Hand-over after the visit to a firm that rents out small robot arms by the week to packers, workshops and laboratories. Its arms come back knocked and dusty, and go out again the next day. It wants an electric two-finger parallel gripper with a sense of touch, for about 300 arms a year.

The fingers must close on the centre line from an opening of 98 mm, in 0.6 s or less. Each must press with up to 36 N anywhere along its gripping face, and the pair must carry 1.5 kg. At least one finger has to report where and how hard it touches. Hirers often restart with a part in the grip, so the opening must be known at power-up without any movement.

Through its whole stroke the gripper must stay within 180 mm wide, 80 mm deep and 175 mm out from the wrist face, without the plug. The arms are small, so it may weigh 750 g at most.

The wrist is ISO 9409-1-40-4-M6: four M6 on a 40 mm circle, a 25 mm centring bore and a 6 mm pin. The tool lead gives 24 V at up to 1.5 A, with RS485, and ends in an XT30 (2+2) plug.

It works indoors, dry, at 5 to 35 °C, for two shifts a day, and may hold a part at full force for minutes. The depot wants to take a gripper off its arm in two minutes and change worn gripping faces in ten, with hand tools.

This is a premium product: the customer pays for units that last, though not for a laboratory instrument.

We have our own lathes, milling machines, saws, presses and assembly benches. Our usual suppliers cover sheet metal, castings, forgings, plastic and rubber moulding, printing, gears, heat treatment, coatings, springs and circuit boards.

The designer's answer:

**What the load comes to**

Two fingers at 36 N hold 1.5 kg (14.7 N) if the friction is at least 14.7 / 72 = 0.20, or 0.41 when the arm lifts at 1 g. That asks for a rubber face. The hard case for the structure is 36 N at the end of the pad, far from whatever guides the finger.

**One motor, two fingers, always centred**

A left-and-right screw would keep its grip without power. But 49 mm in 0.6 s at 3000 rpm means a lead of 1.6 mm, at which a plain nut locks itself. Knocks would then go straight into the fingers, and motor current would no longer tell force. Two racks on a pinion can be driven backward, but leave open teeth under the fingers, where dust falls.

I choose a crank with two links on shielded bearings. The throw is 30.5 mm, the links 40.5 mm, and the crank turns 107° for the stroke. Its lever on each finger is 16.6 mm open, 32.4 mm at most and 17.5 mm shut, so neither end is near dead centre.

A pivot under the rail would need the rail's seats removed from the link's path. I put it 15.5 mm beside the rail's centre instead. The 10 mm link eye then clears the 17 mm carriage by 2 mm, and the link pulls within 1 mm of ball height.

**The fingertip load on one small rail**

Both fingers share one size 7 ball rail. At mid-pad, 36 N × 50.7 mm pitches the carriage with 1.8 N m; at the pad's end it is 36 N × 76.7 mm = 2.8 N m. The link's offset adds 36 × 15.5 = 0.56 N m of yaw. Against the 4.7 and 3.9 N m of a carriage of standard length, that would use 0.53 and 0.73. A lighter size 7 carriage rated at 2.84 N m would be almost used up by pitch alone.

With the rail upright, the lower finger also bears the part. It presses with (72 + 14.7) / 2 = 43 N, or 51 N in a lift at 1 g, and at the pad's end the standard carriage would stand at 0.88 and 1.03 of its rating. So both carriages are of the long type, 31 mm instead of 23.5. Their loaded part is 21.6 / 14.3 = 1.5 times as long, and the ratings grow at least as much, which brings 1.03 down to 0.69. All these ratings are still to be confirmed. The extra length lies outward, clear of the sensor's lead.

The crank turns under the rail, which leaves 69 mm of it unsupported. With the fingers shut, each end of the loaded part tilts by M·L/EI = 1830 × 21 / (200,000 × 73) = 0.0026 rad, about 0.13 mm at mid-pad. At the pad's end, 2760 N mm gives 0.0040 rad and 0.30 mm. Counterbores in the rail add a little. The brief sets no limit here, but the effect on the touch reading is to be tested.

The beam is milled from 6061 aluminium, 175 mm long. Both rail seats are cut in one pass, and a ledge on each aligns the rail.

**Enough torque, and still able to give way**

The crank needs 2 × 36 × 0.0324 = 2.3 N m at the worst angle. Direct drive at 0.11 N m/A would take 21 A. One planetary stage of 10:1, at 92 % efficiency, gives 3 N m at the motor's rated 3 A, and 5 N m at 5 A. Holding takes 2.3 A. A higher ratio would save current but resist being pushed back.

The motor is a frameless outer-rotor brushless type, with a 43 × 10 mm stator. The gears are module 0.3: a sun of 12 teeth, three planets of 48 and a ring of 108. At 5 N m each planet pin carries 5 / (3 × 0.009) = 185 N. Sun and planets are hardened. The ring is cut in steel already quenched and tempered, so no quench distorts it.

The 6805 output bearing is lightly loaded: the link forces nearly cancel, and the finger moments go through the rail into the beam.

**Knowing the opening before anything moves**

One encoder on the rotor repeats every turn, while the stroke takes three. So 30 teeth on the rotor's magnet holder drive a 40-tooth wheel with a second magnet. The two angles repeat only after four turns. A homing run would be simpler, but would move the fingers, which the brief rules out.

**Fingers and faces that wear**

The fingers are nylon, sintered from powder. Injection moulding would need slides for the recesses and undercuts, for only 600 fingers a year. Nylon creeps under screws, so four steel sleeves in each finger carry the clamp down to an aluminium carrier.

Each silicone pad is moulded through a nylon plate. The plate's four hooks drop 0.9 mm into undercuts in the finger, and one M2 screw from behind locks it. In the sensing finger, eight magnets in the pad face eight Hall chips on a board behind. Pad, plate and board change together, so the calibration stays with them.

The sensor's lead is a flat flex circuit 0.15 mm thick, rolling in a loop of about 6 mm radius in a channel of the beam. A round cable would need a larger loop. Three phase leads pass through a vent in the stator carrier, and a six-core lead joins the two round boards.

**Off the wrist in two minutes**

Bolting the gripper straight to the wrist would put the M6 heads under the actuator. A separate boss stays on the arm instead. The base cup's grooved spigot drops into it, and three cone-point screws from the side draw it down.

**Making 300 a year**

This volume doesn't carry die-casting tools, so most metal pieces are turned and milled from bar and plate. Fits that must be coaxial, such as the housing's motor, ring and bearing seats, are bored in one chucking. Outside aluminium is anodised. Rail, motor, bearings, magnets, connectors and fasteners are bought.

**Assembly and service**

The ring gear and output bearing go into the housing, then the carrier with its planets, turned into mesh by hand. The teeth are greased and covered. The motor is built as a unit with its driver board and slid in; the last 2.8 mm of its pilot is a light press that centres the sun. The cup follows with the controller, then beam, crank, rail, links, fingers and pads. The pads and the boss come off without opening the actuator.

**Check against the brief**

- Opening 98 mm, centred: met, 2 × 49 mm.
- Closing in 0.6 s: 107° at 360°/s is 0.30 s plus ramps; to be tested.
- 36 N anywhere on the pad: the drive has 3 N m for 2.3, and the long carriage stands at 0.73 / 1.5 = 0.49 of its rating, to be confirmed. Bending and creep of the nylon finger are to be tested.
- 1.5 kg: to be tested. The silicone must give the friction of 0.41. With the gripper on its side, each carriage also takes 7.35 N × 76.7 mm = 0.56 N m of roll, or 1.13 N m in a lift at 1 g. With the rail upright and a lift at 1 g, the lower finger's carriage stands at 0.69 at the pad's end. The long carriages' ratings in pitch, yaw and roll have to be confirmed for these loads.
- Touch on one finger: provided; its accuracy is to be tested.
- Opening known at power-up: met, four turns against three. Keeping a part in the grip through a restart: missed, for want of a brake.
- Width 180 mm: met, 175. Depth 80 mm: met, 71.4 where the crank's ears swing out. Height 175 mm: 156 now, to be checked with the brake.
- Mass 750 g: estimated at 660 g now; to be weighed with the brake.
- Wrist and plug: met, with four 6.6 mm holes on a 40 mm circle, a 24.97 mm spigot, a 6 mm pin hole and an XT30 (2+2) socket that takes the RS485.
- Supply 1.5 A: the drive is limited to 1.35 A; to be tested with the brake.
- Two shifts and long holds: 2.3 A against 3 A rated; heat in a room at 35 °C and wear are to be tested.
- Knocks: not shown. The drive gives way only along the rail; for blows across it, the fingers and carriages must be worked out, then tested.
- Removal in two minutes, faces in ten: three screws, then one screw per pad and the sensor lead's socket; to be timed.
- Cost: not costed.

Weak spots: there is no brake, so a part of up to 1.5 kg falls when power fails. Before release the rotor must get a spring-applied brake of at least 2.3 / 10 = 0.23 N m, but little more, so that it slips under knocks, with a hand release, within the 19 mm, 0.15 A and 90 g still free. It must close on each grip while the motor still presses, because the pads spring back faster than a brake closes; whether one fits these limits, and how much force it keeps, is to be tested. The model doesn't have the brake or its hand release yet. Near the ends of the stroke 3 N m would press with 3 / (2 × 0.0166) = 90 N per finger and overload the carriages, so the controller limits torque by crank angle. Rail and links lie open to dust and need wiping between hires. Whether the depot will do that is still to be asked; if not, they need a cover, which the model lacks.

design.py (build123d, millimetres) builds the pieces and their assembly, and ends with product, the parts list, where each made piece names the folder of its shop programs. Its other words: bodies: what moves as one, the first standing still; joins: how the copies of a body hold; joints: a tree, each at 0 in the pose drawn; stops: copies that meet at the end of a range; loops: pins that close a linkage; couples: gears, screws, belts and cables; cables: drawn only; order: each copy with the way it comes from, and how far; show: about six seconds of the product at work; stands: false if it is held, hung or bolted down; mounted: what a wall, door or bench holds; planet: wheels on a carrier; part_of: the larger machine; yearly: how many are made in a year; spec: the ratings, loads, sizes and flows of such a product; drives: what moves each axis; tools: tool points with their payload; tolerances: datums, sizes and fits that matter, by piece. Part 1 of 3:

FILE: design.py
"""Brushless two-finger tactile gripper: a 10:1 planetary actuator turns a crank, and two links slide the fingers along one ball rail."""
from math import acos, atan2, cos, degrees, hypot, pi, radians, sin, sqrt, tan

from build123d import *


LEAD = 0.4  # lead-in of bores, spigots and shaft ends
PILOT_PLAY, WIDE_PILOT_PLAY = 0.03, 0.08  # up to 25 across, and above
SEAT_TIGHT, SHAFT_SLIP, BOND_PLAY = 0.01, 0.005, 0.02  # outer rings are pressed; rotor shaft and planet pins slide into the inner rings, and clamp them
PRESS = 0.04
PRINT_PLAY = 0.25
PITCH = {1.6: 0.35, 2: 0.4, 2.5: 0.45, 3: 0.5, 4: 0.7}
CLEAR = {1.6: 1.8, 2: 2.2, 2.5: 2.9, 3: 3.4}
SQUARE, DIAGONAL = (0, 90, 180, 270), (45, 135, 225, 315)
DOWEL_D, DOWEL_L = 2, 6

# Ball bearings: bore, outside, width, outside of the inner ring
B683, B684, B686, B6805 = (3, 7, 3, 4.3), (4, 9, 4, 5.6), (6, 13, 5, 8.2), (25, 37, 7, 28.8)

# Mounting boss. Wrist face to ISO 9409-1-40-4-M6: 25 spigot, 6 H7 pin hole, seats for four ISO 7380 M6 screws
BOSS_D, BOSS_H, BOSS_BORE = 50, 6, 19
WRIST_PCD, WRIST_SPIGOT_D, WRIST_SPIGOT_H, WRIST_PIN_D, WRIST_HOLE_D, WRIST_SEAT_W, WRIST_SEAT_Z = 40, 25, 2.5, 6, 6.6, 11, 2.5
# The boss goes on the wrist first. Three cone points bear on the lower flank of a groove in the cup's spigot and draw the cup down
SET_ANGLES, SET_Z, SET_L, SET_TIP, SET_THREAD_R, GROOVE_R, GROOVE_RISE, BOSS_DOWEL_R = (0, 90, 180), 3, 8, 0.7, 17, 8, 0.3, 12
M25_HEAD_BORE = 5.3

# Base cup
CUP_D, CUP_H, CUP_MOUTH, CUP_BORE = 64, 20, 60.4, 60
CUP_FLOOR, CUP_SPIGOT_H, CUP_SPIGOT_BORE = 2, 7.5, 12
CUP_LEDGE, CUP_SEAT = 19.2, 18.2  # top of the four pillars, and the motor's seat in them
PILLAR_W, PILLAR_R, PILLAR_FILLET = 7, 24.3, 3.2
CUP_SCREW_SEAT = 2.8
RIB_H, POST_H, POST_R = 4.7, 5.5, 17.5  # ribs on the floor, with a step for the controller
CUP_LEVELS = [(PILLAR_R, POST_H, CUP_LEDGE), (POST_R, RIB_H, POST_H), (BOSS_DOWEL_R, CUP_FLOOR, RIB_H)]  # rib's reach, floor, top
WINDOW_W, WINDOW_H, WINDOW_R, WINDOW_Z, WINDOW_EDGE = 17, 7.2, 1.6, 9.9, 0.4
LEAD_ANGLE = -19  # where the sensor lead leaves the cup
LUG_SLOT_W, LUG_SLOT_Z = 8.6, 5.8

# Cable lug and wire cover
LUG_W, LUG_T, LUG_Z, LUG_CORNER, NOSE_Z = 11.2, 1, 1.2, 3.8, 3.4
COVER_D, COVER_R, COVER_FOOT = 6.5, 33, 11
COVER_WALL, COVER_SOCKET, COVER_SOCKET_D, COVER_END_PLAY, LUG_WAY_Z = 0.5, 2, 6.6, 0.4, 7.2

# Housing
HOUSING_D, HOUSING_H, HOUSING_LAP = 59, 31.5, 0.5
HOUSING_TOP_T = 5.5
BAND_H, BAND_TIGHT = 2.8, 0.02  # the end of the motor's pilot is a light press: it centres the sun, which is in mesh before it grips
MOTOR_PILOT, MOTOR_ROOM, SPIGOT_D, SPIGOT_H = 54, 52.5, 41, 8.6
SIDE_SCREW_X, SIDE_SCREW_Z, SIDE_SCREW_SEAT, SIDE_SCREW_BORE = 4.7, 9, 27.5, 3.2
FLANGE_SCREW_R = 24.5
RELIEF_W, RELIEF_ARC, RELIEF_H = 5.6, 28, 4  # pockets between the flange screws, in housing and beam

# Stator carrier
SKIRT_H, SKIRT_BORE, WEB_Z, WEB_T = 12, 43.5, 7.1, 1.7
STATOR_SHOULDER_D, STATOR_Z, BEARING_LIP = 25.6, 12.8, 11
VENT_R, VENT_W, VENT_ARC = 16.9, 7, 40
SCALLOP_R, SCALLOP_D = 20, 11

# Frameless outer-rotor motor, size 4310, 24 slots and 28 magnets
STATOR_D, STATOR_BORE, STATOR_H, SLOTS, END_TURN = 43, 22, 10, 24, 1.8
ROTOR_D, ROTOR_BORE, ROTOR_H, POLES, AIR_GAP = 50, 47.5, 12.5, 28, 0.3

# Rotor bell, shaft and encoder magnet
BELL_H, BELL_T, BELL_HUB, BELL_BORE, BELL_HOLE_D, BELL_HOLE_R, BELL_RECESS = 3, 1.5, 12, 7, 10, 14.5, 44.5
COLLAR_D, COLLAR_H, NOSE_D, NOSE_H, SHAFT_L, STUB_D, STUB_L = 8, 0.8, 6.9, 1.6, 13.8, 4, 3.4  # the nose runs in the gear cover
MAGNET_D, MAGNET_H, HOLDER_H = 6, 2.5, 6  # the holder is pressed on the stub, and clamps both inner rings and their spacer against the collar

# Turn counter: teeth on the magnet holder drive a wheel with a second magnet. The two angles repeat after 4 rotor turns, and the stroke takes 3
HOLDER_TEETH, COUNTER_TEETH, COUNTER_BACKLASH, HOLDER_TEETH_Z = 30, 40, 0.08, (2.2, 5)
COUNTER_SHIFT = -0.25  # the wheel is cut small, so that it runs free when warm
COUNTER_HUB_D, COUNTER_H, COUNTER_W, COUNTER_GAP, COUNTER_TIGHT, COUNTER_PIN_L, COUNTER_PIN_HOLE = 9, 4.4, 1.6, 0.3, 0.07, 8, 3.05
SMALL_MAGNET_D, SMALL_MAGNET_H = 3, 1

# Planetary stage
MODULE, SUN_TEETH, PLANET_TEETH, RING_TEETH, SHIFT, BACKLASH, RING_BACKLASH = 0.3, 12, 48, 108, 0.4, 0.065, 0.015
RATIO = 1 + RING_TEETH / SUN_TEETH
ORBIT = MODULE * (SUN_TEETH + PLANET_TEETH) / 2
PLANET_ANGLES = (45, 165, 285)
TOOTH_LEAD = 0.4  # chamfer on the ends of the teeth, by which they find their mesh
SUN_W, SUN_SHANK_D, SUN_SHANK_L, SUN_TIGHT = 5.2, 3, 4.8, 0.024  # the shank ends in the shaft's collar, above the bearing seat
RING_D, RING_W, RING_TIGHT = 38, 5.6, 0.09
PIN_HEAD_D, PIN_HEAD_H, PIN_GRIP, PIN_HOLE = 5.4, 0.6, 3.8, 3.97
LAND_H, CARRIER_FLANGE_D, CARRIER_FLANGE_H, CARRIER_H = 0.3, 28.5, 1.5, 11.7
SUN_ROOM_D = 8
GEAR_COVER_H, GEAR_COVER_T, GEAR_COVER_RIM, GEAR_COVER_GAP = 1.7, 0.8, 1.5, 0.15  # it keeps 0.5 g of lithium gear grease from the motor

# Beam
BEAM_L, BEAM_W, BEAM_T, FLANGE_D, BLEND_R = 175, 26, 9.5, 62, 25
WALL_T, END_T, WALL_H, WALL_X, CORNER_R, INSIDE_R = 1.8, 1.5, 23.5, 26.5, 3, 2.7
SEAT_X, SEAT_H = 34.5, 17
BEAM_BORE_H, BEAM_LIP = 8.7, 33  # the lip shuts the output bearing in over the ring gear
DATUM_W, DATUM_H, DATUM_END = 1.2, 0.8, 70  # the ledge that the rail is pushed against
STOP_SPAN, STOP_Y = (0.5, 0.78), 4  # the block that stops the crank: where it meets the ear's flank, and its near side
FLANGE_SCREW_BORE, FLANGE_SCREW_SEAT, FLANGE_SCREW_EDGE = 6.2, 7.5, 0.3
SPARE_XS, SPARE_Y = (47, 60, 64, 71), 10.2
ARM_POCKET_X, ARM_POCKET_Y, ARM_POCKET_H = (30.5, 41, 85.5), (-11, -4, 7.7), 7.5
CHANNEL_Y, CHANNEL_W, CHANNEL_END, CHANNEL_Z, CHANNEL_FLOOR, WELL_Z = -8.1, 5.8, 69.5, 5.5, 1.1, 1.5  # for the sensor lead's loop

# Ball guide of size 7: IKO MLG7, with two long carriages
RAIL_W, RAIL_H, RAIL_L, RAIL_PITCH, RAIL_SCREW_SEAT, BALL_Z = 7, 5, 171, 15, 2.7, 3.3
RAIL_SCREW_XS = [RAIL_PITCH * k for k in (3, 4, 5)]
GUIDE_H, CARRIAGE_L, CARRIAGE_BODY, CARRIAGE_W, CARRIAGE_GAP, CARRIAGE_THREAD = 8, 31, 21.6, 17, 1.5, 2.5
CARRIAGE_HOLES = [(x, y) for x in (-6.5, 6.5) for y in (-6, 6)]

# Crank and links
CRANK_R, CRANK_ANGLE, LINK_L, PIVOT_Y, STROKE, JAW_OVER = 30.5, 32, 40.5, 15.5, 49, 0.3
DISC_D, HUB_D, CENTRE_D, CRANK_SCREW_R, CSK_D = 40, 36, 22, 6.75, 6
SLEEVE_H, DISC_Z, DISC_H, CENTRE_H, EAR_H = 1.3, 3.4, 6.4, 6.7, 7.6
EAR_TIP_R, EAR_ROOT_W, EAR_STEP_R, EAR_FILLET = 5.2, 17.6, 21.5, 3.2
WEB_W, WEB_FILLET = (3, 10), 1.6  # the low rib from the centre to each ear
CRANK_DOWEL_R = 9.8
SHIM_D, SHIM_H = 4.2, 0.5
EYE_D, EYE_H, EYE_LIP, BAR_W, BAR_H = 10, 6.7, 6, 9, 4.1

# Finger carrier: its lug steps down against the carriage's datum side
PLATE_FRONT, PLATE_BACK, PLATE_T, PLATE_STEP = 9.5, 9.5, 3, 1.3
PIVOT_X, PIVOT_LUG_R, PIVOT_PIN_L, PIVOT_HOLE = -3.45, 3, 12, 2.985  # the carriage reaches outward from its pivot, clear of the sensor lead

# Finger: x runs back from its gripping face, z up from its underside
FINGER_H, FOOT_W, TIP_W, FOOT_L, TIP_T, BLADE_T = 73, 40.3, 17, 31, 6.3, 9.2
HEEL_H, HEEL_R, WAIST_Z, WAIST_R, SHOULDER_Z, FINGER_EDGE, HEEL_BEVEL = 8, 5, 45, 36, 60, 1.9, (0.5, 2)
POCKET_W, POCKET_Z, POCKET_EDGE, RUN_OUT_R, FINGER_SCREW_SEAT, FINGER_LIFT = 20.6, 5.7, 0.6, 75, 5, 1
FACET = [(25.7, -FOOT_W / 2, 0), (FOOT_L, -12.5, 0), (29.7, -18, 9)]  # bevel on the heel's outer corner
BUSH_D, BUSH_HEAD_D, BUSH_HEAD_H, BUSH_PLAY, BUSH_BED = 3.2, 5.2, 0.5, 0.2, PRINT_PLAY  # steel sleeves, bedded in epoxy, take the screws' clamp past the nylon
PANEL_Z, PANEL_T, PANEL_RIM, SEAM, TOP_SEAM, SEAM_W = 10.9, 1.5, 0.8, 0.4, 1, 26
PAD_W, PAD_T, GRIP_Z = 15, 1.5, 45
# The pad plate goes in high and slides down onto four hooks; one screw from the back locks it, and pushes it out when loosened
HOOK_ZS, HOOK_INSET, HOOK_W, HOOK_L, HOOK_T, HOOK_SLIDE, HOOK_LEDGE, HOOK_PLAY = (15, 58), 3, 1.8, 1.5, 1.2, 0.9, 1.2, PRINT_PLAY
LOCK_AT, LOCK_D, LOCK_TOP, LOCK_SEAT, INSERT_D, INSERT_L = (-7.9, 30), 5.6, 5.8, 7.2, 3, 4
CORE_W, CORE_Z, LIP, LIP_T = 8, (14.5, 69.2), 0.8, 0.8  # the pad's soft core, and the lip that keys it behind the plate
TAXEL_ZS, TAXEL_X, PAD_MAGNET_D = [18 + 7 * k for k in range(8)], 0.3, 2  # magnets over the Hall chips, up to the tip
SENSOR_T, SENSOR_W, SENSOR_ZS, PEGS, PEG_D, PEG_HOLE = 0.8, (25.8, 11.6), (12.2, 21, 61, 70.8), [(9, 17), (6.4, 44)], 1.4, 1.6
CHIP_ROOM, CHIP_ROOM_W, PLUG_ROOM, PLUG_BAY_Z = 4.4, 7.2, 5.8, 24.3

# Sensor lead: a flat flex circuit without plugs, in a rolling loop under the carriage
FLEX_W, FLEX_T, FLEX_Y, FLEX_DROP, LOOP_X, FOLD_R = 2.5, 0.15, -7.3, 7.9, 64.5, 1
TONGUE_X, TONGUE_W, TONGUE_T, TONGUE_IN, TONGUE_OUT = 1.2, 4.2, 1.9, 4, 7.7  # the lead guide keeps it against the carriage's end

# Boards and their connectors (x, y, the way that the mouth faces)
BOARD_T, CONTROLLER_D, DRIVER_D, NOTCH_W = 1.6, 57, 55, 9.4
SOCKET_Y, SOCKET_W, SOCKET_H, SOCKET_L = -28.8, 13.6, 5.2, 9  # XT30 (2+2)
POWER_PIN_XS, BUS_PIN_X = (-3.8, 1.2), 5.3
SOCKET_LEG_Y, BUS_LEG_STEP, ANCHOR_X, ANCHOR_Y = SOCKET_Y + 13.1, 2, 7.35, SOCKET_Y + 3.1  # legs and anchors as on the AMASS XT30PW (2+2)-M
SOCKET_LEG_D, SMALL_LEG_D, LEG_PLAY = 1.9, 1, 0.2  # their holes
CONTROLLER_LINK, DRIVER_LINK = (-5, 19, 270), (6, 15, 270)
SENSOR_SOCKET_R = 18.5
LINK_PLUG, SENSOR_PLUG, PHASE_PLUG = (10.8, 4.9, 4.2, 2), (9.3, 4.5, 2, 0.5), (13, 7, 2.2, 2.5)  # width, depth, height, plug
DRIVER_PHASES = (2, -12.5, 0)
FINGER_SENSOR = (FLEX_Y, 19.5, 270)


def polar(r, angle):
    return r * cos(radians(angle)), r * sin(radians(angle))


def slider_x(angle):
    """Place of a jaw's pivot when the crank stands at this angle to the rail."""
    x, y = polar(CRANK_R, angle)
    return x + sqrt(LINK_L**2 - (y - PIVOT_Y) ** 2)


def crank_angle(x):
    """The crank's angle when the jaw's pivot stands at x."""
    reach = hypot(x, PIVOT_Y)
    return degrees(atan2(PIVOT_Y, x) + acos((CRANK_R**2 + reach**2 - LINK_L**2) / (2 * CRANK_R * reach)))


# Heights over the end of the wrist spigot
Z_BOSS = WRIST_SPIGOT_H
Z_CUP = Z_BOSS + BOSS_H
Z_CONTROLLER = Z_CUP + POST_H
Z_MOTOR = Z_CUP + CUP_SEAT
Z_DRIVER = Z_MOTOR - BOARD_T
Z_HOUSING = Z_CUP + CUP_H - HOUSING_LAP
Z_STATOR = Z_MOTOR + STATOR_Z
Z_HOLDER = Z_MOTOR + WEB_Z + WEB_T - HOLDER_H
Z_COUNTER = Z_MOTOR + WEB_Z - COUNTER_GAP - COUNTER_H
Z_COLLAR = Z_STATOR + STATOR_H
Z_BELL = Z_COLLAR + COLLAR_H
Z_BEAM = Z_HOUSING + HOUSING_H
Z_CRANK = Z_BEAM + SPIGOT_H
Z_OUTPUT = Z_CRANK - B6805[2]
Z_RING = Z_OUTPUT - RING_W
Z_CARRIER = Z_OUTPUT - CARRIER_FLANGE_H
Z_PLANET = Z_CARRIER - B684[2]
Z_LINK = Z_CRANK + EAR_H + SHIM_H
Z_RAIL = Z_BEAM + SEAT_H
Z_PLATE = Z_RAIL + GUIDE_H
Z_FINGER = Z_PLATE + FINGER_LIFT

CRANK_PIN = polar(CRANK_R, CRANK_ANGLE)
JAW_X = slider_x(CRANK_ANGLE)
CARRIAGE_X = JAW_X - PIVOT_X
FACE_X = STROKE + PAD_T
CRANK_SHUT = crank_angle(JAW_X - STROKE) - CRANK_ANGLE
CRANK_OVER = crank_angle(JAW_X + JAW_OVER) - CRANK_ANGLE
LINK_ANGLE = degrees(atan2(PIVOT_Y - CRANK_PIN[1], JAW_X - CRANK_PIN[0]))
CRANK_SEAT = Z_CARRIER + CARRIER_H - Z_CRANK
COVER_AT = polar(COVER_R, LEAD_ANGLE)
COVER_L = Z_BEAM + COVER_SOCKET - COVER_END_PLAY - Z_CUP - COVER_FOOT
CONTROLLER_SENSOR = (*polar(SENSOR_SOCKET_R, LEAD_ANGLE), LEAD_ANGLE + 180)
COUNTER_AT = (0, MODULE * (HOLDER_TEETH + COUNTER_TEETH) / 2)
COUNTER_PIN_DEPTH = COUNTER_PIN_L - B683[2] - COUNTER_GAP
SHAFT_TOP = COLLAR_H + BELL_H + NOSE_H
BOARD_X = PANEL_T + LIP_T + SENSOR_T  # the sensor board's back in the finger
HUB_H = STATOR_Z + STATOR_H
SPACER_H = HUB_H - WEB_Z - WEB_T - 2 * B686[2]
FLANGE_SCREWS = [polar(FLANGE_SCREW_R, 60 * k) for k in range(6)]
FLANGE_DOWEL = polar(FLANGE_SCREW_R, 90)
CRANK_SCREWS = [polar(CRANK_SCREW_R, a) for a in SQUARE]
CRANK_DOWEL = polar(CRANK_DOWEL_R, 45)
PLANETS = [polar(ORBIT, a) for a in PLANET_ANGLES]
CUP_SCREWS = [polar(PILLAR_R, a) for a in DIAGONAL]
BOSS_DOWEL = polar(BOSS_DOWEL_R, DIAGONAL[0])
WRIST_HOLES, WRIST_PIN = [polar(WRIST_PCD / 2, a) for a in DIAGONAL], polar(WRIST_PCD / 2, 270)
CONTROLLER_SCREWS = [polar(POST_R, a) for a in DIAGONAL]
DRIVER_SCREWS = [polar(PILLAR_R, a) for a in SQUARE]
BELL_HOLES = [polar(BELL_HOLE_R, 60 * k) for k in range(6)]
RAIL_SCREWS = [(side * x, 0) for side in (1, -1) for x in RAIL_SCREW_XS]
SPARE_HOLES = [(side * x, side * SPARE_Y) for side in (1, -1) for x in SPARE_XS]
SOCKET_LEGS = [(x, SOCKET_LEG_Y) for x in POWER_PIN_XS]
BUS_LEGS = [(BUS_PIN_X, SOCKET_LEG_Y - k * BUS_LEG_STEP) for k in (0, 1)]
ANCHORS = [(side * ANCHOR_X, ANCHOR_Y) for side in (1, -1)]
FINGER_SCREWS = [(CARRIAGE_X - FACE_X + x, y) for x, y in CARRIAGE_HOLES]

# Depths of blind holes: (thread, drill) for tapped ones
CUP_SCREW_DEPTH, DRIVER_SCREW_DEPTH, CRANK_SCREW_DEPTH = (5.4, 6.5), (4.2, 5.2), (5.3, 6.2)
RAIL_SCREW_DEPTH, SPARE_DEPTH, SIDE_SCREW_DEPTH = (4.3, 5.5), (4, 5.2), (4.3, 6.5)
DOWEL_DEEP, DOWEL_SHALLOW, DOWEL_SLIP, DOWEL_SLIP_DEPTH = 3.7, 2.6, 2.05, 3.4
DOWEL_HOLE_DEPTH, PIN_HOLE_DEPTH, SUN_HOLE_DEPTH, REAM_STOCK = 4, 4.1, 5.1, 0.1

LINK_SEAT, PLANET_BORE, ROTOR_SEAT, OUTPUT_SEAT = (b[1] - SEAT_TIGHT for b in (B683, B684, B686, B6805))
PIN_D, SHAFT_D, CARRIER_D = B684[0] - SHAFT_SLIP, B686[0] - SHAFT_SLIP, B6805[0] - BOND_PLAY
CUP_SPIGOT_R, SKIRT_R = (BOSS_BORE - PILOT_PLAY) / 2, (MOTOR_PILOT - WIDE_PILOT_PLAY) / 2
BAND_R, MOTOR_STOP, CEILING = SKIRT_R - BAND_TIGHT / 2, Z_MOTOR + SKIRT_H - Z_HOUSING, HOUSING_H - HOUSING_TOP_T
GROOVE_Z, SET_TIP_R = SET_Z + GROOVE_RISE - BOSS_H, GROOVE_R + GROOVE_RISE + SET_TIP / 2

# Turned pieces: half sections as (radius, height) or (radius, height, chamfer)
BOSS = [(BOSS_BORE / 2, -WRIST_SPIGOT_H), ((WRIST_SPIGOT_D - PILOT_PLAY) / 2, -WRIST_SPIGOT_H, LEAD), ((WRIST_SPIGOT_D - PILOT_PLAY) / 2, 0), (BOSS_D / 2, 0, 0.5),
        (BOSS_D / 2, BOSS_H, 0.3), (BOSS_BORE / 2, BOSS_H, LEAD)]
CUP = [(0, 0), (CUP_SPIGOT_BORE / 2, 0), (CUP_SPIGOT_BORE / 2, -CUP_SPIGOT_H), (CUP_SPIGOT_R, -CUP_SPIGOT_H, LEAD), (CUP_SPIGOT_R, 0), (CUP_D / 2, 0, 0.5),
       (CUP_D / 2, CUP_H, 0.3), (CUP_MOUTH / 2, CUP_H, 0.3), (CUP_MOUTH / 2, CUP_LEDGE), (MOTOR_PILOT / 2, CUP_LEDGE, 0.3), (MOTOR_PILOT / 2, CUP_SEAT),
       (PILLAR_R - PILLAR_W / 2 - 0.3, CUP_SEAT), (PILLAR_R - PILLAR_W / 2 - 0.3, POST_H), (0, POST_H)]
CUP_GROOVE = [(BOSS_BORE / 2, GROOVE_Z + GROOVE_R - BOSS_BORE / 2), (GROOVE_R, GROOVE_Z), (BOSS_BORE / 2, GROOVE_Z - GROOVE_R + BOSS_BORE / 2)]
HOUSING = [(MOTOR_PILOT / 2, 0, LEAD), (HOUSING_D / 2, 0, LEAD), (HOUSING_D / 2, HOUSING_H, 0.5), ((SPIGOT_D - WIDE_PILOT_PLAY) / 2, HOUSING_H),
           ((SPIGOT_D - WIDE_PILOT_PLAY) / 2, HOUSING_H + SPIGOT_H, LEAD), (OUTPUT_SEAT / 2, HOUSING_H + SPIGOT_H, 0.3),
           (OUTPUT_SEAT / 2, Z_OUTPUT - Z_HOUSING), (RING_D / 2, Z_OUTPUT - Z_HOUSING),
           (RING_D / 2, CEILING, 0.3), (MOTOR_ROOM / 2, CEILING), (MOTOR_ROOM / 2, MOTOR_STOP), (BAND_R, MOTOR_STOP), (BAND_R, MOTOR_STOP - BAND_H),
           (MOTOR_PILOT / 2, MOTOR_STOP - BAND_H - LEAD)]
STATOR_CARRIER = [(SKIRT_BORE / 2, 0, 0.3), (SKIRT_R, 0, 0.3), (SKIRT_R, SKIRT_H, 0.2), (STATOR_SHOULDER_D / 2, SKIRT_H), (STATOR_SHOULDER_D / 2, STATOR_Z),
                  (STATOR_BORE / 2 - BOND_PLAY, STATOR_Z), (STATOR_BORE / 2 - BOND_PLAY, HUB_H, LEAD), (ROTOR_SEAT / 2, HUB_H, 0.3), (ROTOR_SEAT / 2, WEB_Z + WEB_T),
                  (BEARING_LIP / 2, WEB_Z + WEB_T), (BEARING_LIP / 2, WEB_Z), (SKIRT_BORE / 2, WEB_Z)]
SPACER = [(BEARING_LIP / 2, 0), (B686[1] / 2 - 0.05, 0, 0.2), (B686[1] / 2 - 0.05, SPACER_H, 0.2), (BEARING_LIP / 2, SPACER_H)]
SHAFT_SPACER = [(B686[0] / 2 + 0.05, 0), (COLLAR_D / 2, 0, 0.2), (COLLAR_D / 2, SPACER_H), (B686[0] / 2 + 0.05, SPACER_H, 0.3)]
STUB_FIT, BELL_FIT = STUB_D + PRESS / 2, BELL_BORE + PRESS
SHAFT = [(0, -SHAFT_L - STUB_L), (STUB_FIT / 2, -SHAFT_L - STUB_L, 0.3), (STUB_FIT / 2, -SHAFT_L), (SHAFT_D / 2, -SHAFT_L, 0.3), (SHAFT_D / 2, 0), (COLLAR_D / 2, 0),
         (COLLAR_D / 2, COLLAR_H), (BELL_FIT / 2, COLLAR_H), (BELL_FIT / 2, COLLAR_H + BELL_H), (NOSE_D / 2, COLLAR_H + BELL_H + 0.3), (NOSE_D / 2, SHAFT_TOP, 0.3), (0, SHAFT_TOP)]
BELL = [(BELL_BORE / 2, 0, 0.3), (ROTOR_BORE / 2 - BOND_PLAY, 0, 0.3), (ROTOR_BORE / 2 - BOND_PLAY, BELL_H - BELL_T), (ROTOR_D / 2, BELL_H - BELL_T),
        (ROTOR_D / 2, BELL_H, 0.3), (BELL_BORE / 2, BELL_H)]
# Blanks of the gears, to the tips of their teeth
SUN_D, PLANET_D = MODULE * (SUN_TEETH + 2 + 2 * SHIFT), MODULE * (PLANET_TEETH + 2 - 2 * SHIFT)
RING_BORE, HOLDER_D, COUNTER_D = MODULE * (RING_TEETH - 2 - 2 * SHIFT), MODULE * (HOLDER_TEETH + 2), MODULE * (COUNTER_TEETH + 2 + 2 * COUNTER_SHIFT)
SUN_FIT, RING_FIT = SUN_SHANK_D + SUN_TIGHT, RING_D + RING_TIGHT
SUN = [(0, -SUN_SHANK_L), (SUN_FIT / 2, -SUN_SHANK_L, 0.3), (SUN_FIT / 2, 0), (SUN_D / 2, 0), (SUN_D / 2, SUN_W, TOOTH_LEAD), (0, SUN_W)]
PLANET = [(PLANET_BORE / 2, 0, 0.3), (PLANET_D / 2, 0, TOOTH_LEAD), (PLANET_D / 2, B684[2], TOOTH_LEAD), (PLANET_BORE / 2, B684[2])]
RING = [(RING_BORE / 2, 0, TOOTH_LEAD), (RING_FIT / 2, 0, 0.2), (RING_FIT / 2, RING_W, 0.2), (RING_BORE / 2, RING_W)]
HOLDER = [(MAGNET_D / 2 + BOND_PLAY, 0, 0.2), (COLLAR_D / 2, 0, 0.2), (COLLAR_D / 2, HOLDER_TEETH_Z[0]), (HOLDER_D / 2, HOLDER_TEETH_Z[0], 0.2), (HOLDER_D / 2, HOLDER_TEETH_Z[1]),
          (COLLAR_D / 2, HOLDER_TEETH_Z[1]), (COLLAR_D / 2, HOLDER_H), (STUB_D / 2, HOLDER_H), (STUB_D / 2, MAGNET_H), (MAGNET_D / 2 + BOND_PLAY, MAGNET_H)]
COUNTER_SEAT, COUNTER_FLOOR, COUNTER_MAGNET_HOLE = B683[1] - COUNTER_TIGHT, COUNTER_H - B683[2], SMALL_MAGNET_D - COUNTER_TIGHT
COUNTER = [(COUNTER_MAGNET_HOLE / 2, 0), (COUNTER_HUB_D / 2, 0), (COUNTER_HUB_D / 2, COUNTER_H - COUNTER_W), (COUNTER_D / 2, COUNTER_H - COUNTER_W),
           (COUNTER_D / 2, COUNTER_H, 0.2), (COUNTER_SEAT / 2, COUNTER_H, 0.3), (COUNTER_SEAT / 2, COUNTER_FLOOR), (EYE_LIP / 2, COUNTER_FLOOR),
           (EYE_LIP / 2, SMALL_MAGNET_H), (COUNTER_MAGNET_HOLE / 2, SMALL_MAGNET_H)]
GEAR_COVER = [(NOSE_D / 2 + GEAR_COVER_GAP, 0), (RING_D / 2 - BOND_PLAY, 0), (RING_D / 2 - BOND_PLAY, GEAR_COVER_H, 0.3), (RING_D / 2 - GEAR_COVER_RIM, GEAR_COVER_H),
              (RING_D / 2 - GEAR_COVER_RIM, GEAR_COVER_T), (NOSE_D / 2 + GEAR_COVER_GAP, GEAR_COVER_T)]
PLANET_PIN = [(0, -PIN_HEAD_H), (PIN_HEAD_D / 2, -PIN_HEAD_H, 0.2), (PIN_HEAD_D / 2, 0), (PIN_D / 2, 0), (PIN_D / 2, B684[2] + PIN_GRIP, 0.3),
              (0, B684[2] + PIN_GRIP)]
PLANET_CARRIER = [(SUN_ROOM_D / 2, 0), (CARRIER_FLANGE_D / 2, 0), (CARRIER_FLANGE_D / 2, CARRIER_FLANGE_H), (CARRIER_D / 2, CARRIER_FLANGE_H),
                  (CARRIER_D / 2, CARRIER_H, LEAD), (SUN_ROOM_D / 2, CARRIER_H)]
BUSH_L = FINGER_LIFT + FINGER_SCREW_SEAT - PLATE_T
BUSH = [(CLEAR[2] / 2, 0), (BUSH_D / 2, 0, 0.1), (BUSH_D / 2, BUSH_L - BUSH_HEAD_H), (BUSH_HEAD_D / 2, BUSH_L - BUSH_HEAD_H), (BUSH_HEAD_D / 2, BUSH_L), (CLEAR[2] / 2, BUSH_L)]

UP, DOWN = (Align.CENTER, Align.CENTER, Align.MIN), (Align.CENTER, Align.CENTER, Align.MAX)


def broken(points):
    """The corners of a half section, with its chamfers."""
    corners = []
    for before, (r, z, *size), after in zip(points[-1:] + points, points, points[1:] + points[:1]):
        for other in (before, after) if size else ():
            step = size[0] / hypot(other[0] - r, other[1] - z)
            corners.append((r + (other[0] - r) * step, z + (other[1] - z) * step))
        if not size:
            corners.append((r, z))
    return corners


def half_section(points):
    with BuildSketch(Plane.XZ) as section:
        Polygon(*broken(points), align=None)
    return section.sketch


def turned(points):
    with BuildPart() as piece:
        revolve(half_section(points), Axis.Z)
    return piece.part


def at(points, z):
    return Locations(*[(x, y, z) for x, y in points])


def sink(d, depth, way=DOWN):
    """A flat-ended hole from the current locations."""
    Cylinder(d / 2, depth, align=way, mode=Mode.SUBTRACT)


def tapped(d, depths, way=DOWN):
    sink(d, depths[0], way)
    sink(d - PITCH[d], depths[1], way)


def reamed(d, depth, way=DOWN):
    sink(d, depth, way)
    sink(round(d - REAM_STOCK, 1), depth + 0.5, way)


def corners_near(sketch, *points):
    return [min(sketch.vertices(), key=lambda v: hypot(v.X - x, v.Y - y)) for x, y in points]


def lifted(sketch, z):
    return sketch.moved(Location((0, 0, z)))


# ---------------------------------------------------------------- base


def wrist_seats():
    """For the heads of the wrist's screws, open to the rim."""
    with BuildSketch() as seats:
        with PolarLocations((WRIST_PCD + WRIST_SEAT_W) / 2, 4, DIAGONAL[0]):
            SlotCenterToCenter(WRIST_SEAT_W, WRIST_SEAT_W)
    return seats.sketch


def set_screw_places(reach):
    """Round the boss, z pointing outward."""
    return [Rot(0, 0, a) * Pos(reach, 0, SET_Z) * Rot(0, 90, 0) for a in SET_ANGLES]


def make_mounting_boss():
    with BuildPart() as boss:
        revolve(half_section(BOSS), Axis.Z)
        extrude(lifted(wrist_seats(), WRIST_SEAT_Z), BOSS_H, mode=Mode.SUBTRACT)
        with at(WRIST_HOLES, BOSS_H):
            sink(WRIST_HOLE_D, BOSS_H)
        with at([WRIST_PIN], BOSS_H):
            sink(WRIST_PIN_D, BOSS_H)
        with at([BOSS_DOWEL], BOSS_H):
            reamed(DOWEL_D, DOWEL_HOLE_DEPTH)
        with Locations(*set_screw_places(SET_THREAD_R)):
            sink(CLEAR[3], BOSS_D / 2 - SET_THREAD_R, UP)
            sink(3, SET_THREAD_R - GROOVE_R)
    return boss.part


def cup_room(rib_r):
    """The cup's inside, round four pillars that reach in to rib_r."""
    with BuildSketch() as room:
        Circle(CUP_BORE / 2)
        with PolarLocations(rib_r + CUP_BORE / 2, 4, DIAGONAL[0]):
            SlotCenterToCenter(CUP_BORE, PILLAR_W, mode=Mode.SUBTRACT)
        fillet([v for v in room.vertices() if hypot(v.X, v.Y) > CUP_BORE / 2 - 0.01 and min(abs(v.X), abs(v.Y)) > 1], PILLAR_FILLET)
    return room.sketch


def make_base_cup():
    with BuildPart() as cup:
        revolve(half_section(CUP), Axis.Z)
        revolve(half_section(CUP_GROOVE), Axis.Z, mode=Mode.SUBTRACT)
        with BuildSketch(Plane.XY.offset(LUG_SLOT_Z)):
            with PolarLocations(CUP_D / 2 - 1, 1, LEAD_ANGLE):
                Rectangle(5, LUG_SLOT_W)
        extrude(amount=CUP_H, mode=Mode.SUBTRACT)
        for rib_r, floor, top in CUP_LEVELS:
            extrude(lifted(cup_room(rib_r), floor), top - floor, mode=Mode.SUBTRACT)
        with at(CONTROLLER_SCREWS, 0):
            sink(2, POST_H, UP)
        with at([BOSS_DOWEL], 0):
            sink(DOWEL_SLIP, DOWEL_SHALLOW, UP)
        with at(CUP_SCREWS, 0):
            sink(CLEAR[2.5], CUP_H, UP)
            sink(M25_HEAD_BORE, CUP_SCREW_SEAT, UP)
        with BuildSketch(Plane.XZ.offset(CUP_D / 2)):
            with Locations((0, WINDOW_Z)):
                RectangleRounded(WINDOW_W, WINDOW_H, WINDOW_R)
        extrude(amount=-5, mode=Mode.SUBTRACT)
        chamfer([e for e in cup.edges(Select.LAST) if abs(e.center().Z - WINDOW_Z) < WINDOW_H and hypot((e @ 0.5).X, (e @ 0.5).Y) > CUP_D / 2 - 0.01], WINDOW_EDGE)
    return cup.part


def make_cable_lug():
    """Slides down into the cup's slot, x pointing outward; the housing's rim keeps it there."""
    play, top, height = PRINT_PLAY, CUP_H - 0.2, Z_HOUSING - Z_CUP - LUG_SLOT_Z - PRINT_PLAY
    outer, inner = CUP_D / 2 + play, CUP_BORE / 2 - play
    with BuildPart() as lug:
        Cylinder(outer + LUG_T, top, align=UP)
        sink(2 * outer, top, UP)
        with Locations((0, 0, LUG_SLOT_Z)):  # flange behind the wall
            Cylinder(inner, height, align=UP)
            sink(2 * (inner - LUG_T), top, UP)
        with BuildSketch(Plane.YZ):
            Polygon((-LUG_W / 2, top), (-LUG_W / 2, LUG_Z + LUG_CORNER), (LUG_CORNER - LUG_W / 2, LUG_Z), (LUG_W / 2 - 1, LUG_Z),
                    (LUG_W / 2, LUG_Z + 1), (LUG_W / 2, top), align=None)
        extrude(amount=CUP_D, mode=Mode.INTERSECT)
        with Locations((CUP_D / 2 - 1, 0, LUG_SLOT_Z)):
            Box(3.4, LUG_SLOT_W - 2 * play, height, align=UP)
        with BuildPart(mode=Mode.PRIVATE) as nose:
            with Locations((COVER_R, 0, NOSE_Z)):
                Cylinder(COVER_D / 2, COVER_FOOT - NOSE_Z, align=UP)
            with BuildSketch(Plane.XZ):
                Polygon((outer + 0.4, NOSE_Z), (outer + LUG_T + 0.8, NOSE_Z), (COVER_R + COVER_D / 2 + 0.1, 7), (COVER_R + COVER_D / 2 + 0.1, top), (outer + 0.4, top), align=None)
            extrude(amount=COVER_D, both=True, mode=Mode.INTERSECT)
        add(nose.part)
        with Locations((COVER_R, 0, COVER_FOOT)):
            sink(COVER_D + 2 * play, top, UP)
            Cylinder(COVER_D / 2 - COVER_WALL - 0.15, 2, align=UP)  # spigot in the wire cover
        with Locations((COVER_R + 0.6 - 5, 0, LUG_WAY_Z)):  # way for the sensor lead
            Box(10, FLEX_W + 2 * play, 8, align=UP, mode=Mode.SUBTRACT)
    return lug.part


def make_wire_cover():
    with BuildPart() as cover:
        Cylinder(COVER_D / 2, COVER_L, align=UP)
        sink(COVER_D - 2 * COVER_WALL, COVER_L, UP)
    return cover.part


def board_outline(d):
    """A round board, notched for the cup's pillars."""
    with BuildSketch() as outline:
        Circle(d / 2)
        with PolarLocations(PILLAR_R - PILLAR_W / 2 - 0.4 + d / 4, 4, DIAGONAL[0]):
            RectangleRounded(d / 2, NOTCH_W, 3, mode=Mode.SUBTRACT)
    return outline.sketch


def make_controller_board():
    with BuildPart() as board:
        extrude(board_outline(CONTROLLER_D), BOARD_T)
        with at(CONTROLLER_SCREWS, BOARD_T):
            sink(CLEAR[2], BOARD_T)
        with at(SOCKET_LEGS, BOARD_T):
            sink(SOCKET_LEG_D, BOARD_T)
        with at(BUS_LEGS + ANCHORS, BOARD_T):
            sink(SMALL_LEG_D, BOARD_T)
    return board.part


def make_driver_board():
    with BuildPart() as board:
        extrude(board_outline(DRIVER_D), BOARD_T)
        with at(DRIVER_SCREWS, BOARD_T):
            sink(CLEAR[2], BOARD_T)
    return board.part


# ---------------------------------------------------------------- actuator


def side_screw_places(z, reach):
    """Four pairs of places round the actuator, z pointing outward."""
    return [Rot(0, 0, a) * Pos(x, -reach, z) * Rot(90, 0, 0) for a in SQUARE for x in (-SIDE_SCREW_X, SIDE_SCREW_X)]


def arc_slots(r, width, arc, angles):
    with BuildSketch() as slots:
        for a in angles:
            SlotArc(Edge.make_circle(r, start_angle=a - arc / 2, end_angle=a + arc / 2), width)
    return slots.sketch


def reliefs():
    return arc_slots(FLANGE_SCREW_R + 0.2, RELIEF_W, RELIEF_ARC, (30, 150, 210, 270, 330))


def make_housing():
    with BuildPart() as housing:
        revolve(half_section(HOUSING), Axis.Z)
        extrude(lifted(reliefs(), HOUSING_H), RELIEF_H, dir=(0, 0, -1), mode=Mode.SUBTRACT)
        with at(FLANGE_SCREWS, HOUSING_H):
            sink(3, HOUSING_TOP_T)
        with at([FLANGE_DOWEL], HOUSING_H):
            reamed(DOWEL_D, DOWEL_HOLE_DEPTH)
        with Locations(*side_screw_places(SIDE_SCREW_Z, SIDE_SCREW_SEAT)):
            sink(SIDE_SCREW_BORE, 3, UP)
            sink(CLEAR[1.6], 3)
    return housing.part


def vents():
    return arc_slots(VENT_R, VENT_W, VENT_ARC, DIAGONAL)


def scallops():
    """In the skirt, between its eight screws."""
    with BuildSketch() as rounds:
        with PolarLocations(SCALLOP_R, 8, 22.5):
            Circle(SCALLOP_D / 2)
    return rounds.sketch


def make_stator_carrier():
    with BuildPart() as carrier:
        revolve(half_section(STATOR_CARRIER), Axis.Z)
        with BuildSketch(Plane.XY.offset(WEB_Z + WEB_T)):  # well for the end turns
            Circle(SKIRT_BORE / 2)
            Circle(STATOR_SHOULDER_D / 2, mode=Mode.SUBTRACT)
        extrude(amount=SKIRT_H, mode=Mode.SUBTRACT)
        extrude(lifted(vents(), WEB_Z), WEB_T, dir=(0, 0, 1), mode=Mode.SUBTRACT)
        extrude(scallops(), WEB_Z, mode=Mode.SUBTRACT)
        with at(CUP_SCREWS, 0):
            tapped(2.5, CUP_SCREW_DEPTH, UP)
        with at(DRIVER_SCREWS, 0):
            tapped(2, DRIVER_SCREW_DEPTH, UP)
        with at([COUNTER_AT], WEB_Z):
            sink(COUNTER_PIN_HOLE, COUNTER_PIN_DEPTH, UP)
        with Locations(*side_screw_places(Z_HOUSING + SIDE_SCREW_Z - Z_MOTOR, MOTOR_PILOT / 2)):
            tapped(1.6, SIDE_SCREW_DEPTH)
    return carrier.part


def make_stator():
    with BuildPart() as stator:
        with BuildSketch():
            Circle(STATOR_D / 2)
            Circle(STATOR_D / 2 - 0.8, mode=Mode.SUBTRACT)
            with PolarLocations(STATOR_D / 2, SLOTS, 180 / SLOTS):
                Rectangle(3, 1.4, mode=Mode.SUBTRACT)
            Circle(STATOR_BORE / 2 + 2.2)
            with PolarLocations(17, SLOTS):
                Rectangle(8.2, 1.6)
            Circle(STATOR_BORE / 2, mode=Mode.SUBTRACT)
        extrude(amount=STATOR_H)
    return stator.part


def make_winding():
    """A coil round each tooth, joined at the star point."""
    with BuildPart() as winding:
        with BuildSketch(Plane.YZ.offset(13.4)) as turn:
            with Locations((0, STATOR_H / 2)):
                RectangleRounded(3.2, STATOR_H + 2 * END_TURN, 1.2)
                Rectangle(1.6, STATOR_H, mode=Mode.SUBTRACT)
        coil = extrude(amount=7)
        with PolarLocations(0, SLOTS - 1, 360 / SLOTS, 360 - 360 / SLOTS):
            add(coil)
        with BuildSketch(Plane.XY.offset(-1.2)):
            Circle(14.5)
            Circle(13.8, mode=Mode.SUBTRACT)
        extrude(amount=0.8)
    return winding.part


def make_rotor():
    with BuildPart() as rotor:
        Cylinder(ROTOR_D / 2, ROTOR_H, align=UP)
        sink(ROTOR_BORE, ROTOR_H, UP)
        with BuildSketch(Plane.XY.offset(0.2)):
            with PolarLocations(STATOR_D / 2 + AIR_GAP + 1.1, POLES):
                Rectangle(2.2, 4)
        extrude(amount=STATOR_H)
    return rotor.part


def make_rotor_bell():
    with BuildPart() as bell:
        revolve(half_section(BELL), Axis.Z)
        with BuildSketch():
            Circle(BELL_RECESS / 2)
            Circle(BELL_HUB / 2, mode=Mode.SUBTRACT)
        extrude(amount=BELL_H - BELL_T, mode=Mode.SUBTRACT)
        with at(BELL_HOLES, BELL_H):
            sink(BELL_HOLE_D, BELL_H)
    return bell.part


def make_rotor_shaft():
    with BuildPart() as shaft:
        revolve(half_section(SHAFT), Axis.Z)
        with Locations((0, 0, SHAFT_TOP)):
            reamed(SUN_SHANK_D, SUN_HOLE_DEPTH)
    return shaft.part


def make_bearing_spacer():
    return turned(SPACER)


def make_shaft_spacer():
    return turned(SHAFT_SPACER)


def gear_outline(teeth, shift, root_r, tip_r, thicker=0.0):
    """Involute teeth of 20 degrees, the first on +x."""
    pitch_r, pressure = MODULE * teeth / 2, radians(20)
    base_r = pitch_r * cos(pressure)

    def half(r):
        roll = acos(min(base_r / r, 1))
        thickness = MODULE * (pi / 2 + 2 * shift * tan(pressure)) + thicker
        return degrees(thickness / (2 * pitch_r) + tan(pressure) - pressure - tan(roll) + roll)

    flank = [(r, half(r)) for r in (root_r, (root_r + tip_r) / 2, tip_r)]
    with BuildLine() as tooth:
        rising = ThreePointArc(*[polar(r, -a) for r, a in flank])
        falling = ThreePointArc(*[polar(r, a) for r, a in flank[::-1]])
        Line(rising @ 1, falling @ 0)
        Line(falling @ 1, polar(root_r, 360 / teeth - half(root_r)))
    return Face(Wire([edge.rotate(Axis.Z, 360 * k / teeth) for k in range(teeth) for edge in tooth.edges()]))


def tooth_gaps(teeth, shift, tip_d, backlash=0.0):
    """What the hob takes from a blank."""
    with BuildSketch() as gaps:
        Circle(tip_d / 2 + MODULE)
        add(gear_outline(teeth, shift, tip_d / 2 - 2.25 * MODULE, tip_d / 2 + 0.01, -backlash), mode=Mode.SUBTRACT)
    return gaps.sketch


def make_magnet_holder():
    with BuildPart() as holder:
        revolve(half_section(HOLDER), Axis.Z)
        extrude(tooth_gaps(HOLDER_TEETH, 0, HOLDER_D), HOLDER_H, dir=(0, 0, 1), mode=Mode.SUBTRACT)
    return holder.part


def make_counter_wheel():
    with BuildPart() as wheel:
        revolve(half_section(COUNTER), Axis.Z)
        extrude(tooth_gaps(COUNTER_TEETH, COUNTER_SHIFT, COUNTER_D, COUNTER_BACKLASH), COUNTER_H, dir=(0, 0, 1), mode=Mode.SUBTRACT)
    return wheel.part


def make_sun_pinion():
    with BuildPart() as sun:
        revolve(half_section(SUN), Axis.Z)
        extrude(tooth_gaps(SUN_TEETH, SHIFT, SUN_D), SUN_W, dir=(0, 0, 1), mode=Mode.SUBTRACT)
    return sun.part


def make_planet_gear():
    with BuildPart() as planet:
        revolve(half_section(PLANET), Axis.Z)
        extrude(tooth_gaps(PLANET_TEETH, -SHIFT, PLANET_D, BACKLASH), B684[2], dir=(0, 0, 1), mode=Mode.SUBTRACT)
    return planet.part


def ring_gaps():
    return gear_outline(RING_TEETH, -SHIFT, RING_BORE / 2 - 0.01, RING_BORE / 2 + 2.25 * MODULE, RING_BACKLASH)


def make_ring_gear():
    # Cut in the steel as sold, quenched and tempered, so no quench distorts the teeth. In this lot they would be wire-cut, not broached
    with BuildPart() as ring:
        revolve(half_section(RING), Axis.Z)
        extrude(ring_gaps(), RING_W, dir=(0, 0, 1), mode=Mode.SUBTRACT)
    return ring.part


def make_gear_cover():
    return turned(GEAR_COVER)


def make_planet_pin():
    return turned(PLANET_PIN)


def make_planet_carrier():
    with BuildPart() as carrier:
        revolve(half_section(PLANET_CARRIER), Axis.Z)
        sink(CARRIER_FLANGE_D, LAND_H, UP)
        with at(PLANETS, 0):
            Cylinder(PIN_HEAD_D / 2, LAND_H, align=UP)
            reamed(PIN_HOLE, PIN_HOLE_DEPTH, UP)
        with at(CRANK_SCREWS, CARRIER_H):
            tapped(3, CRANK_SCREW_DEPTH)
        with at([CRANK_DOWEL], CARRIER_H):
            reamed(DOWEL_D, DOWEL_HOLE_DEPTH)
    return carrier.part

# ---------------------------------------------------------------- beam and linkage


def beam_outline():
    x, y = BEAM_L / 2, BEAM_W / 2
    waist = sqrt((FLANGE_D / 2) ** 2 - y**2)
    with BuildSketch() as outline:
        Rectangle(BEAM_L, BEAM_W)
        Circle(FLANGE_D / 2)
        fillet(corners_near(outline, (waist, y), (waist, -y), (-waist, y), (-waist, -y)), BLEND_R)
        fillet(corners_near(outline, (x, -y), (-x, y)), CORNER_R)
        fillet(corners_near(outline, (x, y), (-x, -y)), 1)
    return outline.sketch


def ear_flank():
    """Root and tip of the straight flank that leads when the crank opens the jaws."""
    root = sqrt((DISC_D / 2) ** 2 - (EAR_ROOT_W / 2) ** 2)
    reach = hypot(CRANK_R - root, EAR_ROOT_W / 2)
    tip_x, tip_y = polar(EAR_TIP_R, degrees(atan2(EAR_ROOT_W / 2, root - CRANK_R) - acos(EAR_TIP_R / reach)))
    return Vector(root, -EAR_ROOT_W / 2), Vector(CRANK_R + tip_x, -tip_y)


def beam_walls(seats):
    """The two side and end walls, with or without the rail seats and the crank's stop."""
    x, y, inside, seat_y = BEAM_L / 2, BEAM_W / 2, BEAM_L / 2 - END_T, RAIL_W / 2 + DATUM_W
    with BuildSketch() as walls:
        for side in (1, -1):
            corners = [(WALL_X, -y), (x, -y), (x, y), (inside, y), (inside, WALL_T - y), (WALL_X, WALL_T - y)]
            Polygon(*[(side * u, side * v) for u, v in corners], align=None)
            fillet(corners_near(walls, (side * x, -side * y)), CORNER_R)
            fillet(corners_near(walls, (side * x, side * y)), 1)
            fillet(corners_near(walls, (side * inside, side * (WALL_T - y))), INSIDE_R)
            if seats:
                with Locations((side * (SEAT_X + inside) / 2, DATUM_W / 2)):
                    Rectangle(inside - SEAT_X, RAIL_W + DATUM_W)
                fillet(corners_near(walls, (side * inside, -RAIL_W / 2), (side * inside, seat_y)), INSIDE_R)
        if seats:
            root, tip = ear_flank()
            near, far = ((root + (tip - root) * part).rotate(Axis.Z, CRANK_ANGLE + CRANK_OVER) for part in STOP_SPAN)
            heel, back = (near.X + near.Y - STOP_Y, STOP_Y), SEAT_X + INSIDE_R
            Polygon((near.X, near.Y), heel, (back, STOP_Y), (back, far.Y), (far.X, far.Y), align=None)
            fillet(corners_near(walls, (SEAT_X, STOP_Y), (back, seat_y)), INSIDE_R)
    return walls.sketch


def datum_ledges():
    with BuildSketch() as ledges:
        with Locations(*[(side * (SEAT_X + DATUM_END) / 2, (RAIL_W + DATUM_W) / 2) for side in (1, -1)]):
            Rectangle(DATUM_END - SEAT_X, DATUM_W)
    return ledges.sketch


def arm_pockets(deep):
    """Under each arm, stepping round the wire cover; under the sensor lead's channel only the shallow part is cut."""
    (x0, x1, x2), (y0, y1, y2) = ARM_POCKET_X, ARM_POCKET_Y
    stepped = [(x0, y1), (x1, y1), (x1, y0), (x2, y0), (x2, y2), (x0, y2)]
    with BuildSketch() as pockets:
        Polygon(*([(x0, y1), (x2, y1), (x2, y2), (x0, y2)] if deep else stepped), align=None)
        if deep:
            Polygon(*stepped, rotation=180, align=None)
        fillet(pockets.vertices(), INSIDE_R)
    return pockets.sketch


def lead_channel():
    with BuildSketch() as channel:
        with Locations(((COVER_AT[0] + CHANNEL_END) / 2, CHANNEL_Y)):
            SlotCenterToCenter(CHANNEL_END - COVER_AT[0], CHANNEL_W)
    return channel.sketch


def make_beam():
    with BuildPart() as beam:
        extrude(beam_outline(), BEAM_T)
        extrude(beam_walls(seats=True), SEAT_H)
        extrude(beam_walls(seats=False), WALL_H)
        extrude(lifted(datum_ledges(), SEAT_H), DATUM_H)
        extrude(arm_pockets(deep=True) + reliefs(), ARM_POCKET_H, dir=(0, 0, 1), mode=Mode.SUBTRACT)
        extrude(arm_pockets(deep=False), CHANNEL_Z - CHANNEL_FLOOR, mode=Mode.SUBTRACT)
        revolve(half_section([(0, 0), (SPIGOT_D / 2 + LEAD, 0), (SPIGOT_D / 2, LEAD), (SPIGOT_D / 2, BEAM_BORE_H), (0, BEAM_BORE_H)]), Axis.Z, mode=Mode.SUBTRACT)
        sink(BEAM_LIP, BEAM_T, UP)
        with at(FLANGE_SCREWS, BEAM_T):
            sink(CLEAR[3], BEAM_T)
            sink(FLANGE_SCREW_BORE, BEAM_T - FLANGE_SCREW_SEAT)
            Cone(FLANGE_SCREW_BORE / 2, FLANGE_SCREW_BORE / 2 + FLANGE_SCREW_EDGE, FLANGE_SCREW_EDGE, align=DOWN, mode=Mode.SUBTRACT)
        with at([FLANGE_DOWEL], 0):
            sink(DOWEL_SLIP, DOWEL_SLIP_DEPTH, UP)
        with at(RAIL_SCREWS, SEAT_H):
            tapped(2, RAIL_SCREW_DEPTH)
        with at(SPARE_HOLES, BEAM_T):
            tapped(2, SPARE_DEPTH)
        with at([COVER_AT], 0):
            sink(COVER_SOCKET_D, COVER_SOCKET, UP)
        extrude(lifted(lead_channel(), CHANNEL_Z), BEAM_T, mode=Mode.SUBTRACT)
        with at([(COVER_AT[0], CHANNEL_Y)], WELL_Z):
            sink(CHANNEL_W, BEAM_T, UP)
    return beam.part


def crank_outline():
    root, tip = ear_flank()
    with BuildSketch() as outline:
        Circle(DISC_D / 2)
        with PolarLocations(0, 2):
            Polygon((root.X, root.Y), (tip.X, tip.Y), (tip.X, -tip.Y), (root.X, -root.Y), align=None)
        with PolarLocations(CRANK_R, 2):
            Circle(EAR_TIP_R)
        fillet(corners_near(outline, *[(u * root.X, v * root.Y) for u in (1, -1) for v in (1, -1)]), EAR_FILLET)
    return outline.sketch


def crank_fields():
    """The two sunk fields of the disc, on either side of its centre and ribs."""
    inner, outer = ((d / 2, w / 2) for d, w in zip((CENTRE_D - 1, 2 * EAR_STEP_R), WEB_W))
    with BuildSketch() as fields:
        Circle(EAR_STEP_R)
        Circle(CENTRE_D / 2, mode=Mode.SUBTRACT)
        with PolarLocations(0, 2):
            Polygon((inner[0], -inner[1]), (outer[0], -outer[1]), outer, inner, align=None, mode=Mode.SUBTRACT)
        fillet([v for v in fields.vertices() if abs(v.Y) < WEB_W[1]], WEB_FILLET)
    return fields.sketch


def make_crank():
    pins = [(CRANK_R, 0), (-CRANK_R, 0)]
    bore = (B6805[0] + PILOT_PLAY) / 2
    with BuildPart() as crank:
        extrude(lifted(crank_outline(), DISC_Z), EAR_H - DISC_Z)
        with Locations((0, 0, CENTRE_H)):
            sink(2 * EAR_STEP_R, EAR_H, UP)
        extrude(lifted(crank_fields(), DISC_H), CENTRE_H - DISC_H, dir=(0, 0, 1), mode=Mode.SUBTRACT)
        revolve(half_section([(bore, 0, 0.3), (CARRIER_FLANGE_D / 2, 0), (CARRIER_FLANGE_D / 2, SLEEVE_H), (HUB_D / 2, SLEEVE_H), (HUB_D / 2, DISC_Z),
                              (0, DISC_Z), (0, CRANK_SEAT), (bore, CRANK_SEAT)]), Axis.Z)
        with at(pins, EAR_H):
            Cylinder(SHIM_D / 2, SHIM_H, align=UP)
        with at(pins, DISC_Z):
            sink(3, EAR_H, UP)
        with at(CRANK_SCREWS, CENTRE_H):
            CounterSinkHole(CLEAR[3] / 2, CSK_D / 2, counter_sink_angle=90)
        with at([CRANK_DOWEL], CRANK_SEAT):
            sink(DOWEL_SLIP, DOWEL_SHALLOW, UP)
    return crank.part


def link_outline():
    neck = sqrt(EYE_D**2 - BAR_W**2) / 2
    with BuildSketch() as outline:
        with Locations((0, 0), (LINK_L, 0)):
            Circle(EYE_D / 2)
        with Locations((LINK_L / 2, 0)):
            Rectangle(LINK_L, BAR_W)
        fillet(corners_near(outline, *[(x, y) for x in (neck, LINK_L - neck) for y in (-BAR_W / 2, BAR_W / 2)]), 4)
    return outline.sketch


def make_link():
    with BuildPart() as link:
        extrude(link_outline(), BAR_H)
        with at([(0, 0), (LINK_L, 0)], 0):
            Cylinder(EYE_D / 2, EYE_H, align=UP)
            sink(LINK_SEAT, 2 * B683[2], UP)
            sink(EYE_LIP, EYE_H, UP)
    return link.part


# ---------------------------------------------------------------- fingers


def carrier_outline(more=0.0):
    front, back, side, lug = -PLATE_FRONT - more, PLATE_BACK + more, CARRIAGE_W / 2 + more, PIVOT_LUG_R + more
    left, right = ((PIVOT_X + way * 0.8 * lug, PIVOT_Y + 0.6 * lug) for way in (-1, 1))
    with BuildSketch() as outline:
        with BuildLine():
            Polyline(left, (front, side + PLATE_STEP), (front, -side), (back, -side), (back, side + PLATE_STEP), right)
            ThreePointArc(right, (PIVOT_X, PIVOT_Y + lug), left)
        make_face()
        fillet(outline.vertices().group_by(Axis.Y)[0], 1 + more)
    return outline.sketch


def carrier_lug():
    with BuildSketch() as lug:
        add(carrier_outline())
        Rectangle(CARRIAGE_L, CARRIAGE_W, mode=Mode.SUBTRACT)
    return lug.sketch


def make_finger_carrier():
    with BuildPart() as carrier:
        extrude(carrier_outline(), PLATE_T, dir=(0, 0, 1))
        extrude(carrier_lug(), PLATE_STEP, dir=(0, 0, -1))
        with at(CARRIAGE_HOLES, PLATE_T):
            sink(CLEAR[2], PLATE_T)
        with at([(PIVOT_X, PIVOT_Y)], PLATE_T):
            sink(PIVOT_HOLE, PLATE_T + PLATE_STEP)
        with at([(0, 0)], PLATE_T):
            sink(DOWEL_D, PLATE_T)
    return carrier.part


def make_finger_sleeve():
    return turned(BUSH)


def half_width(z):
    return (FOOT_W + (TIP_W - FOOT_W) * z / FINGER_H) / 2


def face_panel(side_inset, tip_inset):
    """The finger's tapered face above its foot, drawn in at the sides and the tip; x across, y along the finger."""
    right = [(half_width(z) - side_inset, z) for z in (PANEL_Z, FINGER_H - tip_inset)]
    with BuildSketch() as panel:
        Polygon(*right, *[(-x, z) for x, z in right[::-1]], align=None)
        fillet(panel.vertices().group_by(Axis.Y)[-1], 1)
    return panel.sketch


def sensor_shape(play=0.0, slide=0.0):
    """The sensor board's outline; with play and slide, its room."""
    z0, z1, z2, z3 = SENSOR_ZS
    wide, narrow = (w / 2 + play for w in SENSOR_W)
    right = [(wide, z0 - play), (wide, z1 + slide), (narrow, z2 + slide), (narrow, z3 + slide + play)]
    with BuildSketch() as shape:
        Polygon(*right, *[(-x, z) for x, z in right[::-1]], align=None)
    return shape.sketch


def hooks(below, above, play=0.0):
    """The four hooks of the pad plate, seen from behind, from so far below to so far above their roots' lower faces."""
    with BuildSketch() as spans:
        with Locations(*[(side * (half_width(z) - HOOK_INSET), z + (above - below) / 2) for side in (1, -1) for z in HOOK_ZS]):
            Rectangle(HOOK_W + 2 * play, below + above)
    return spans.sketch
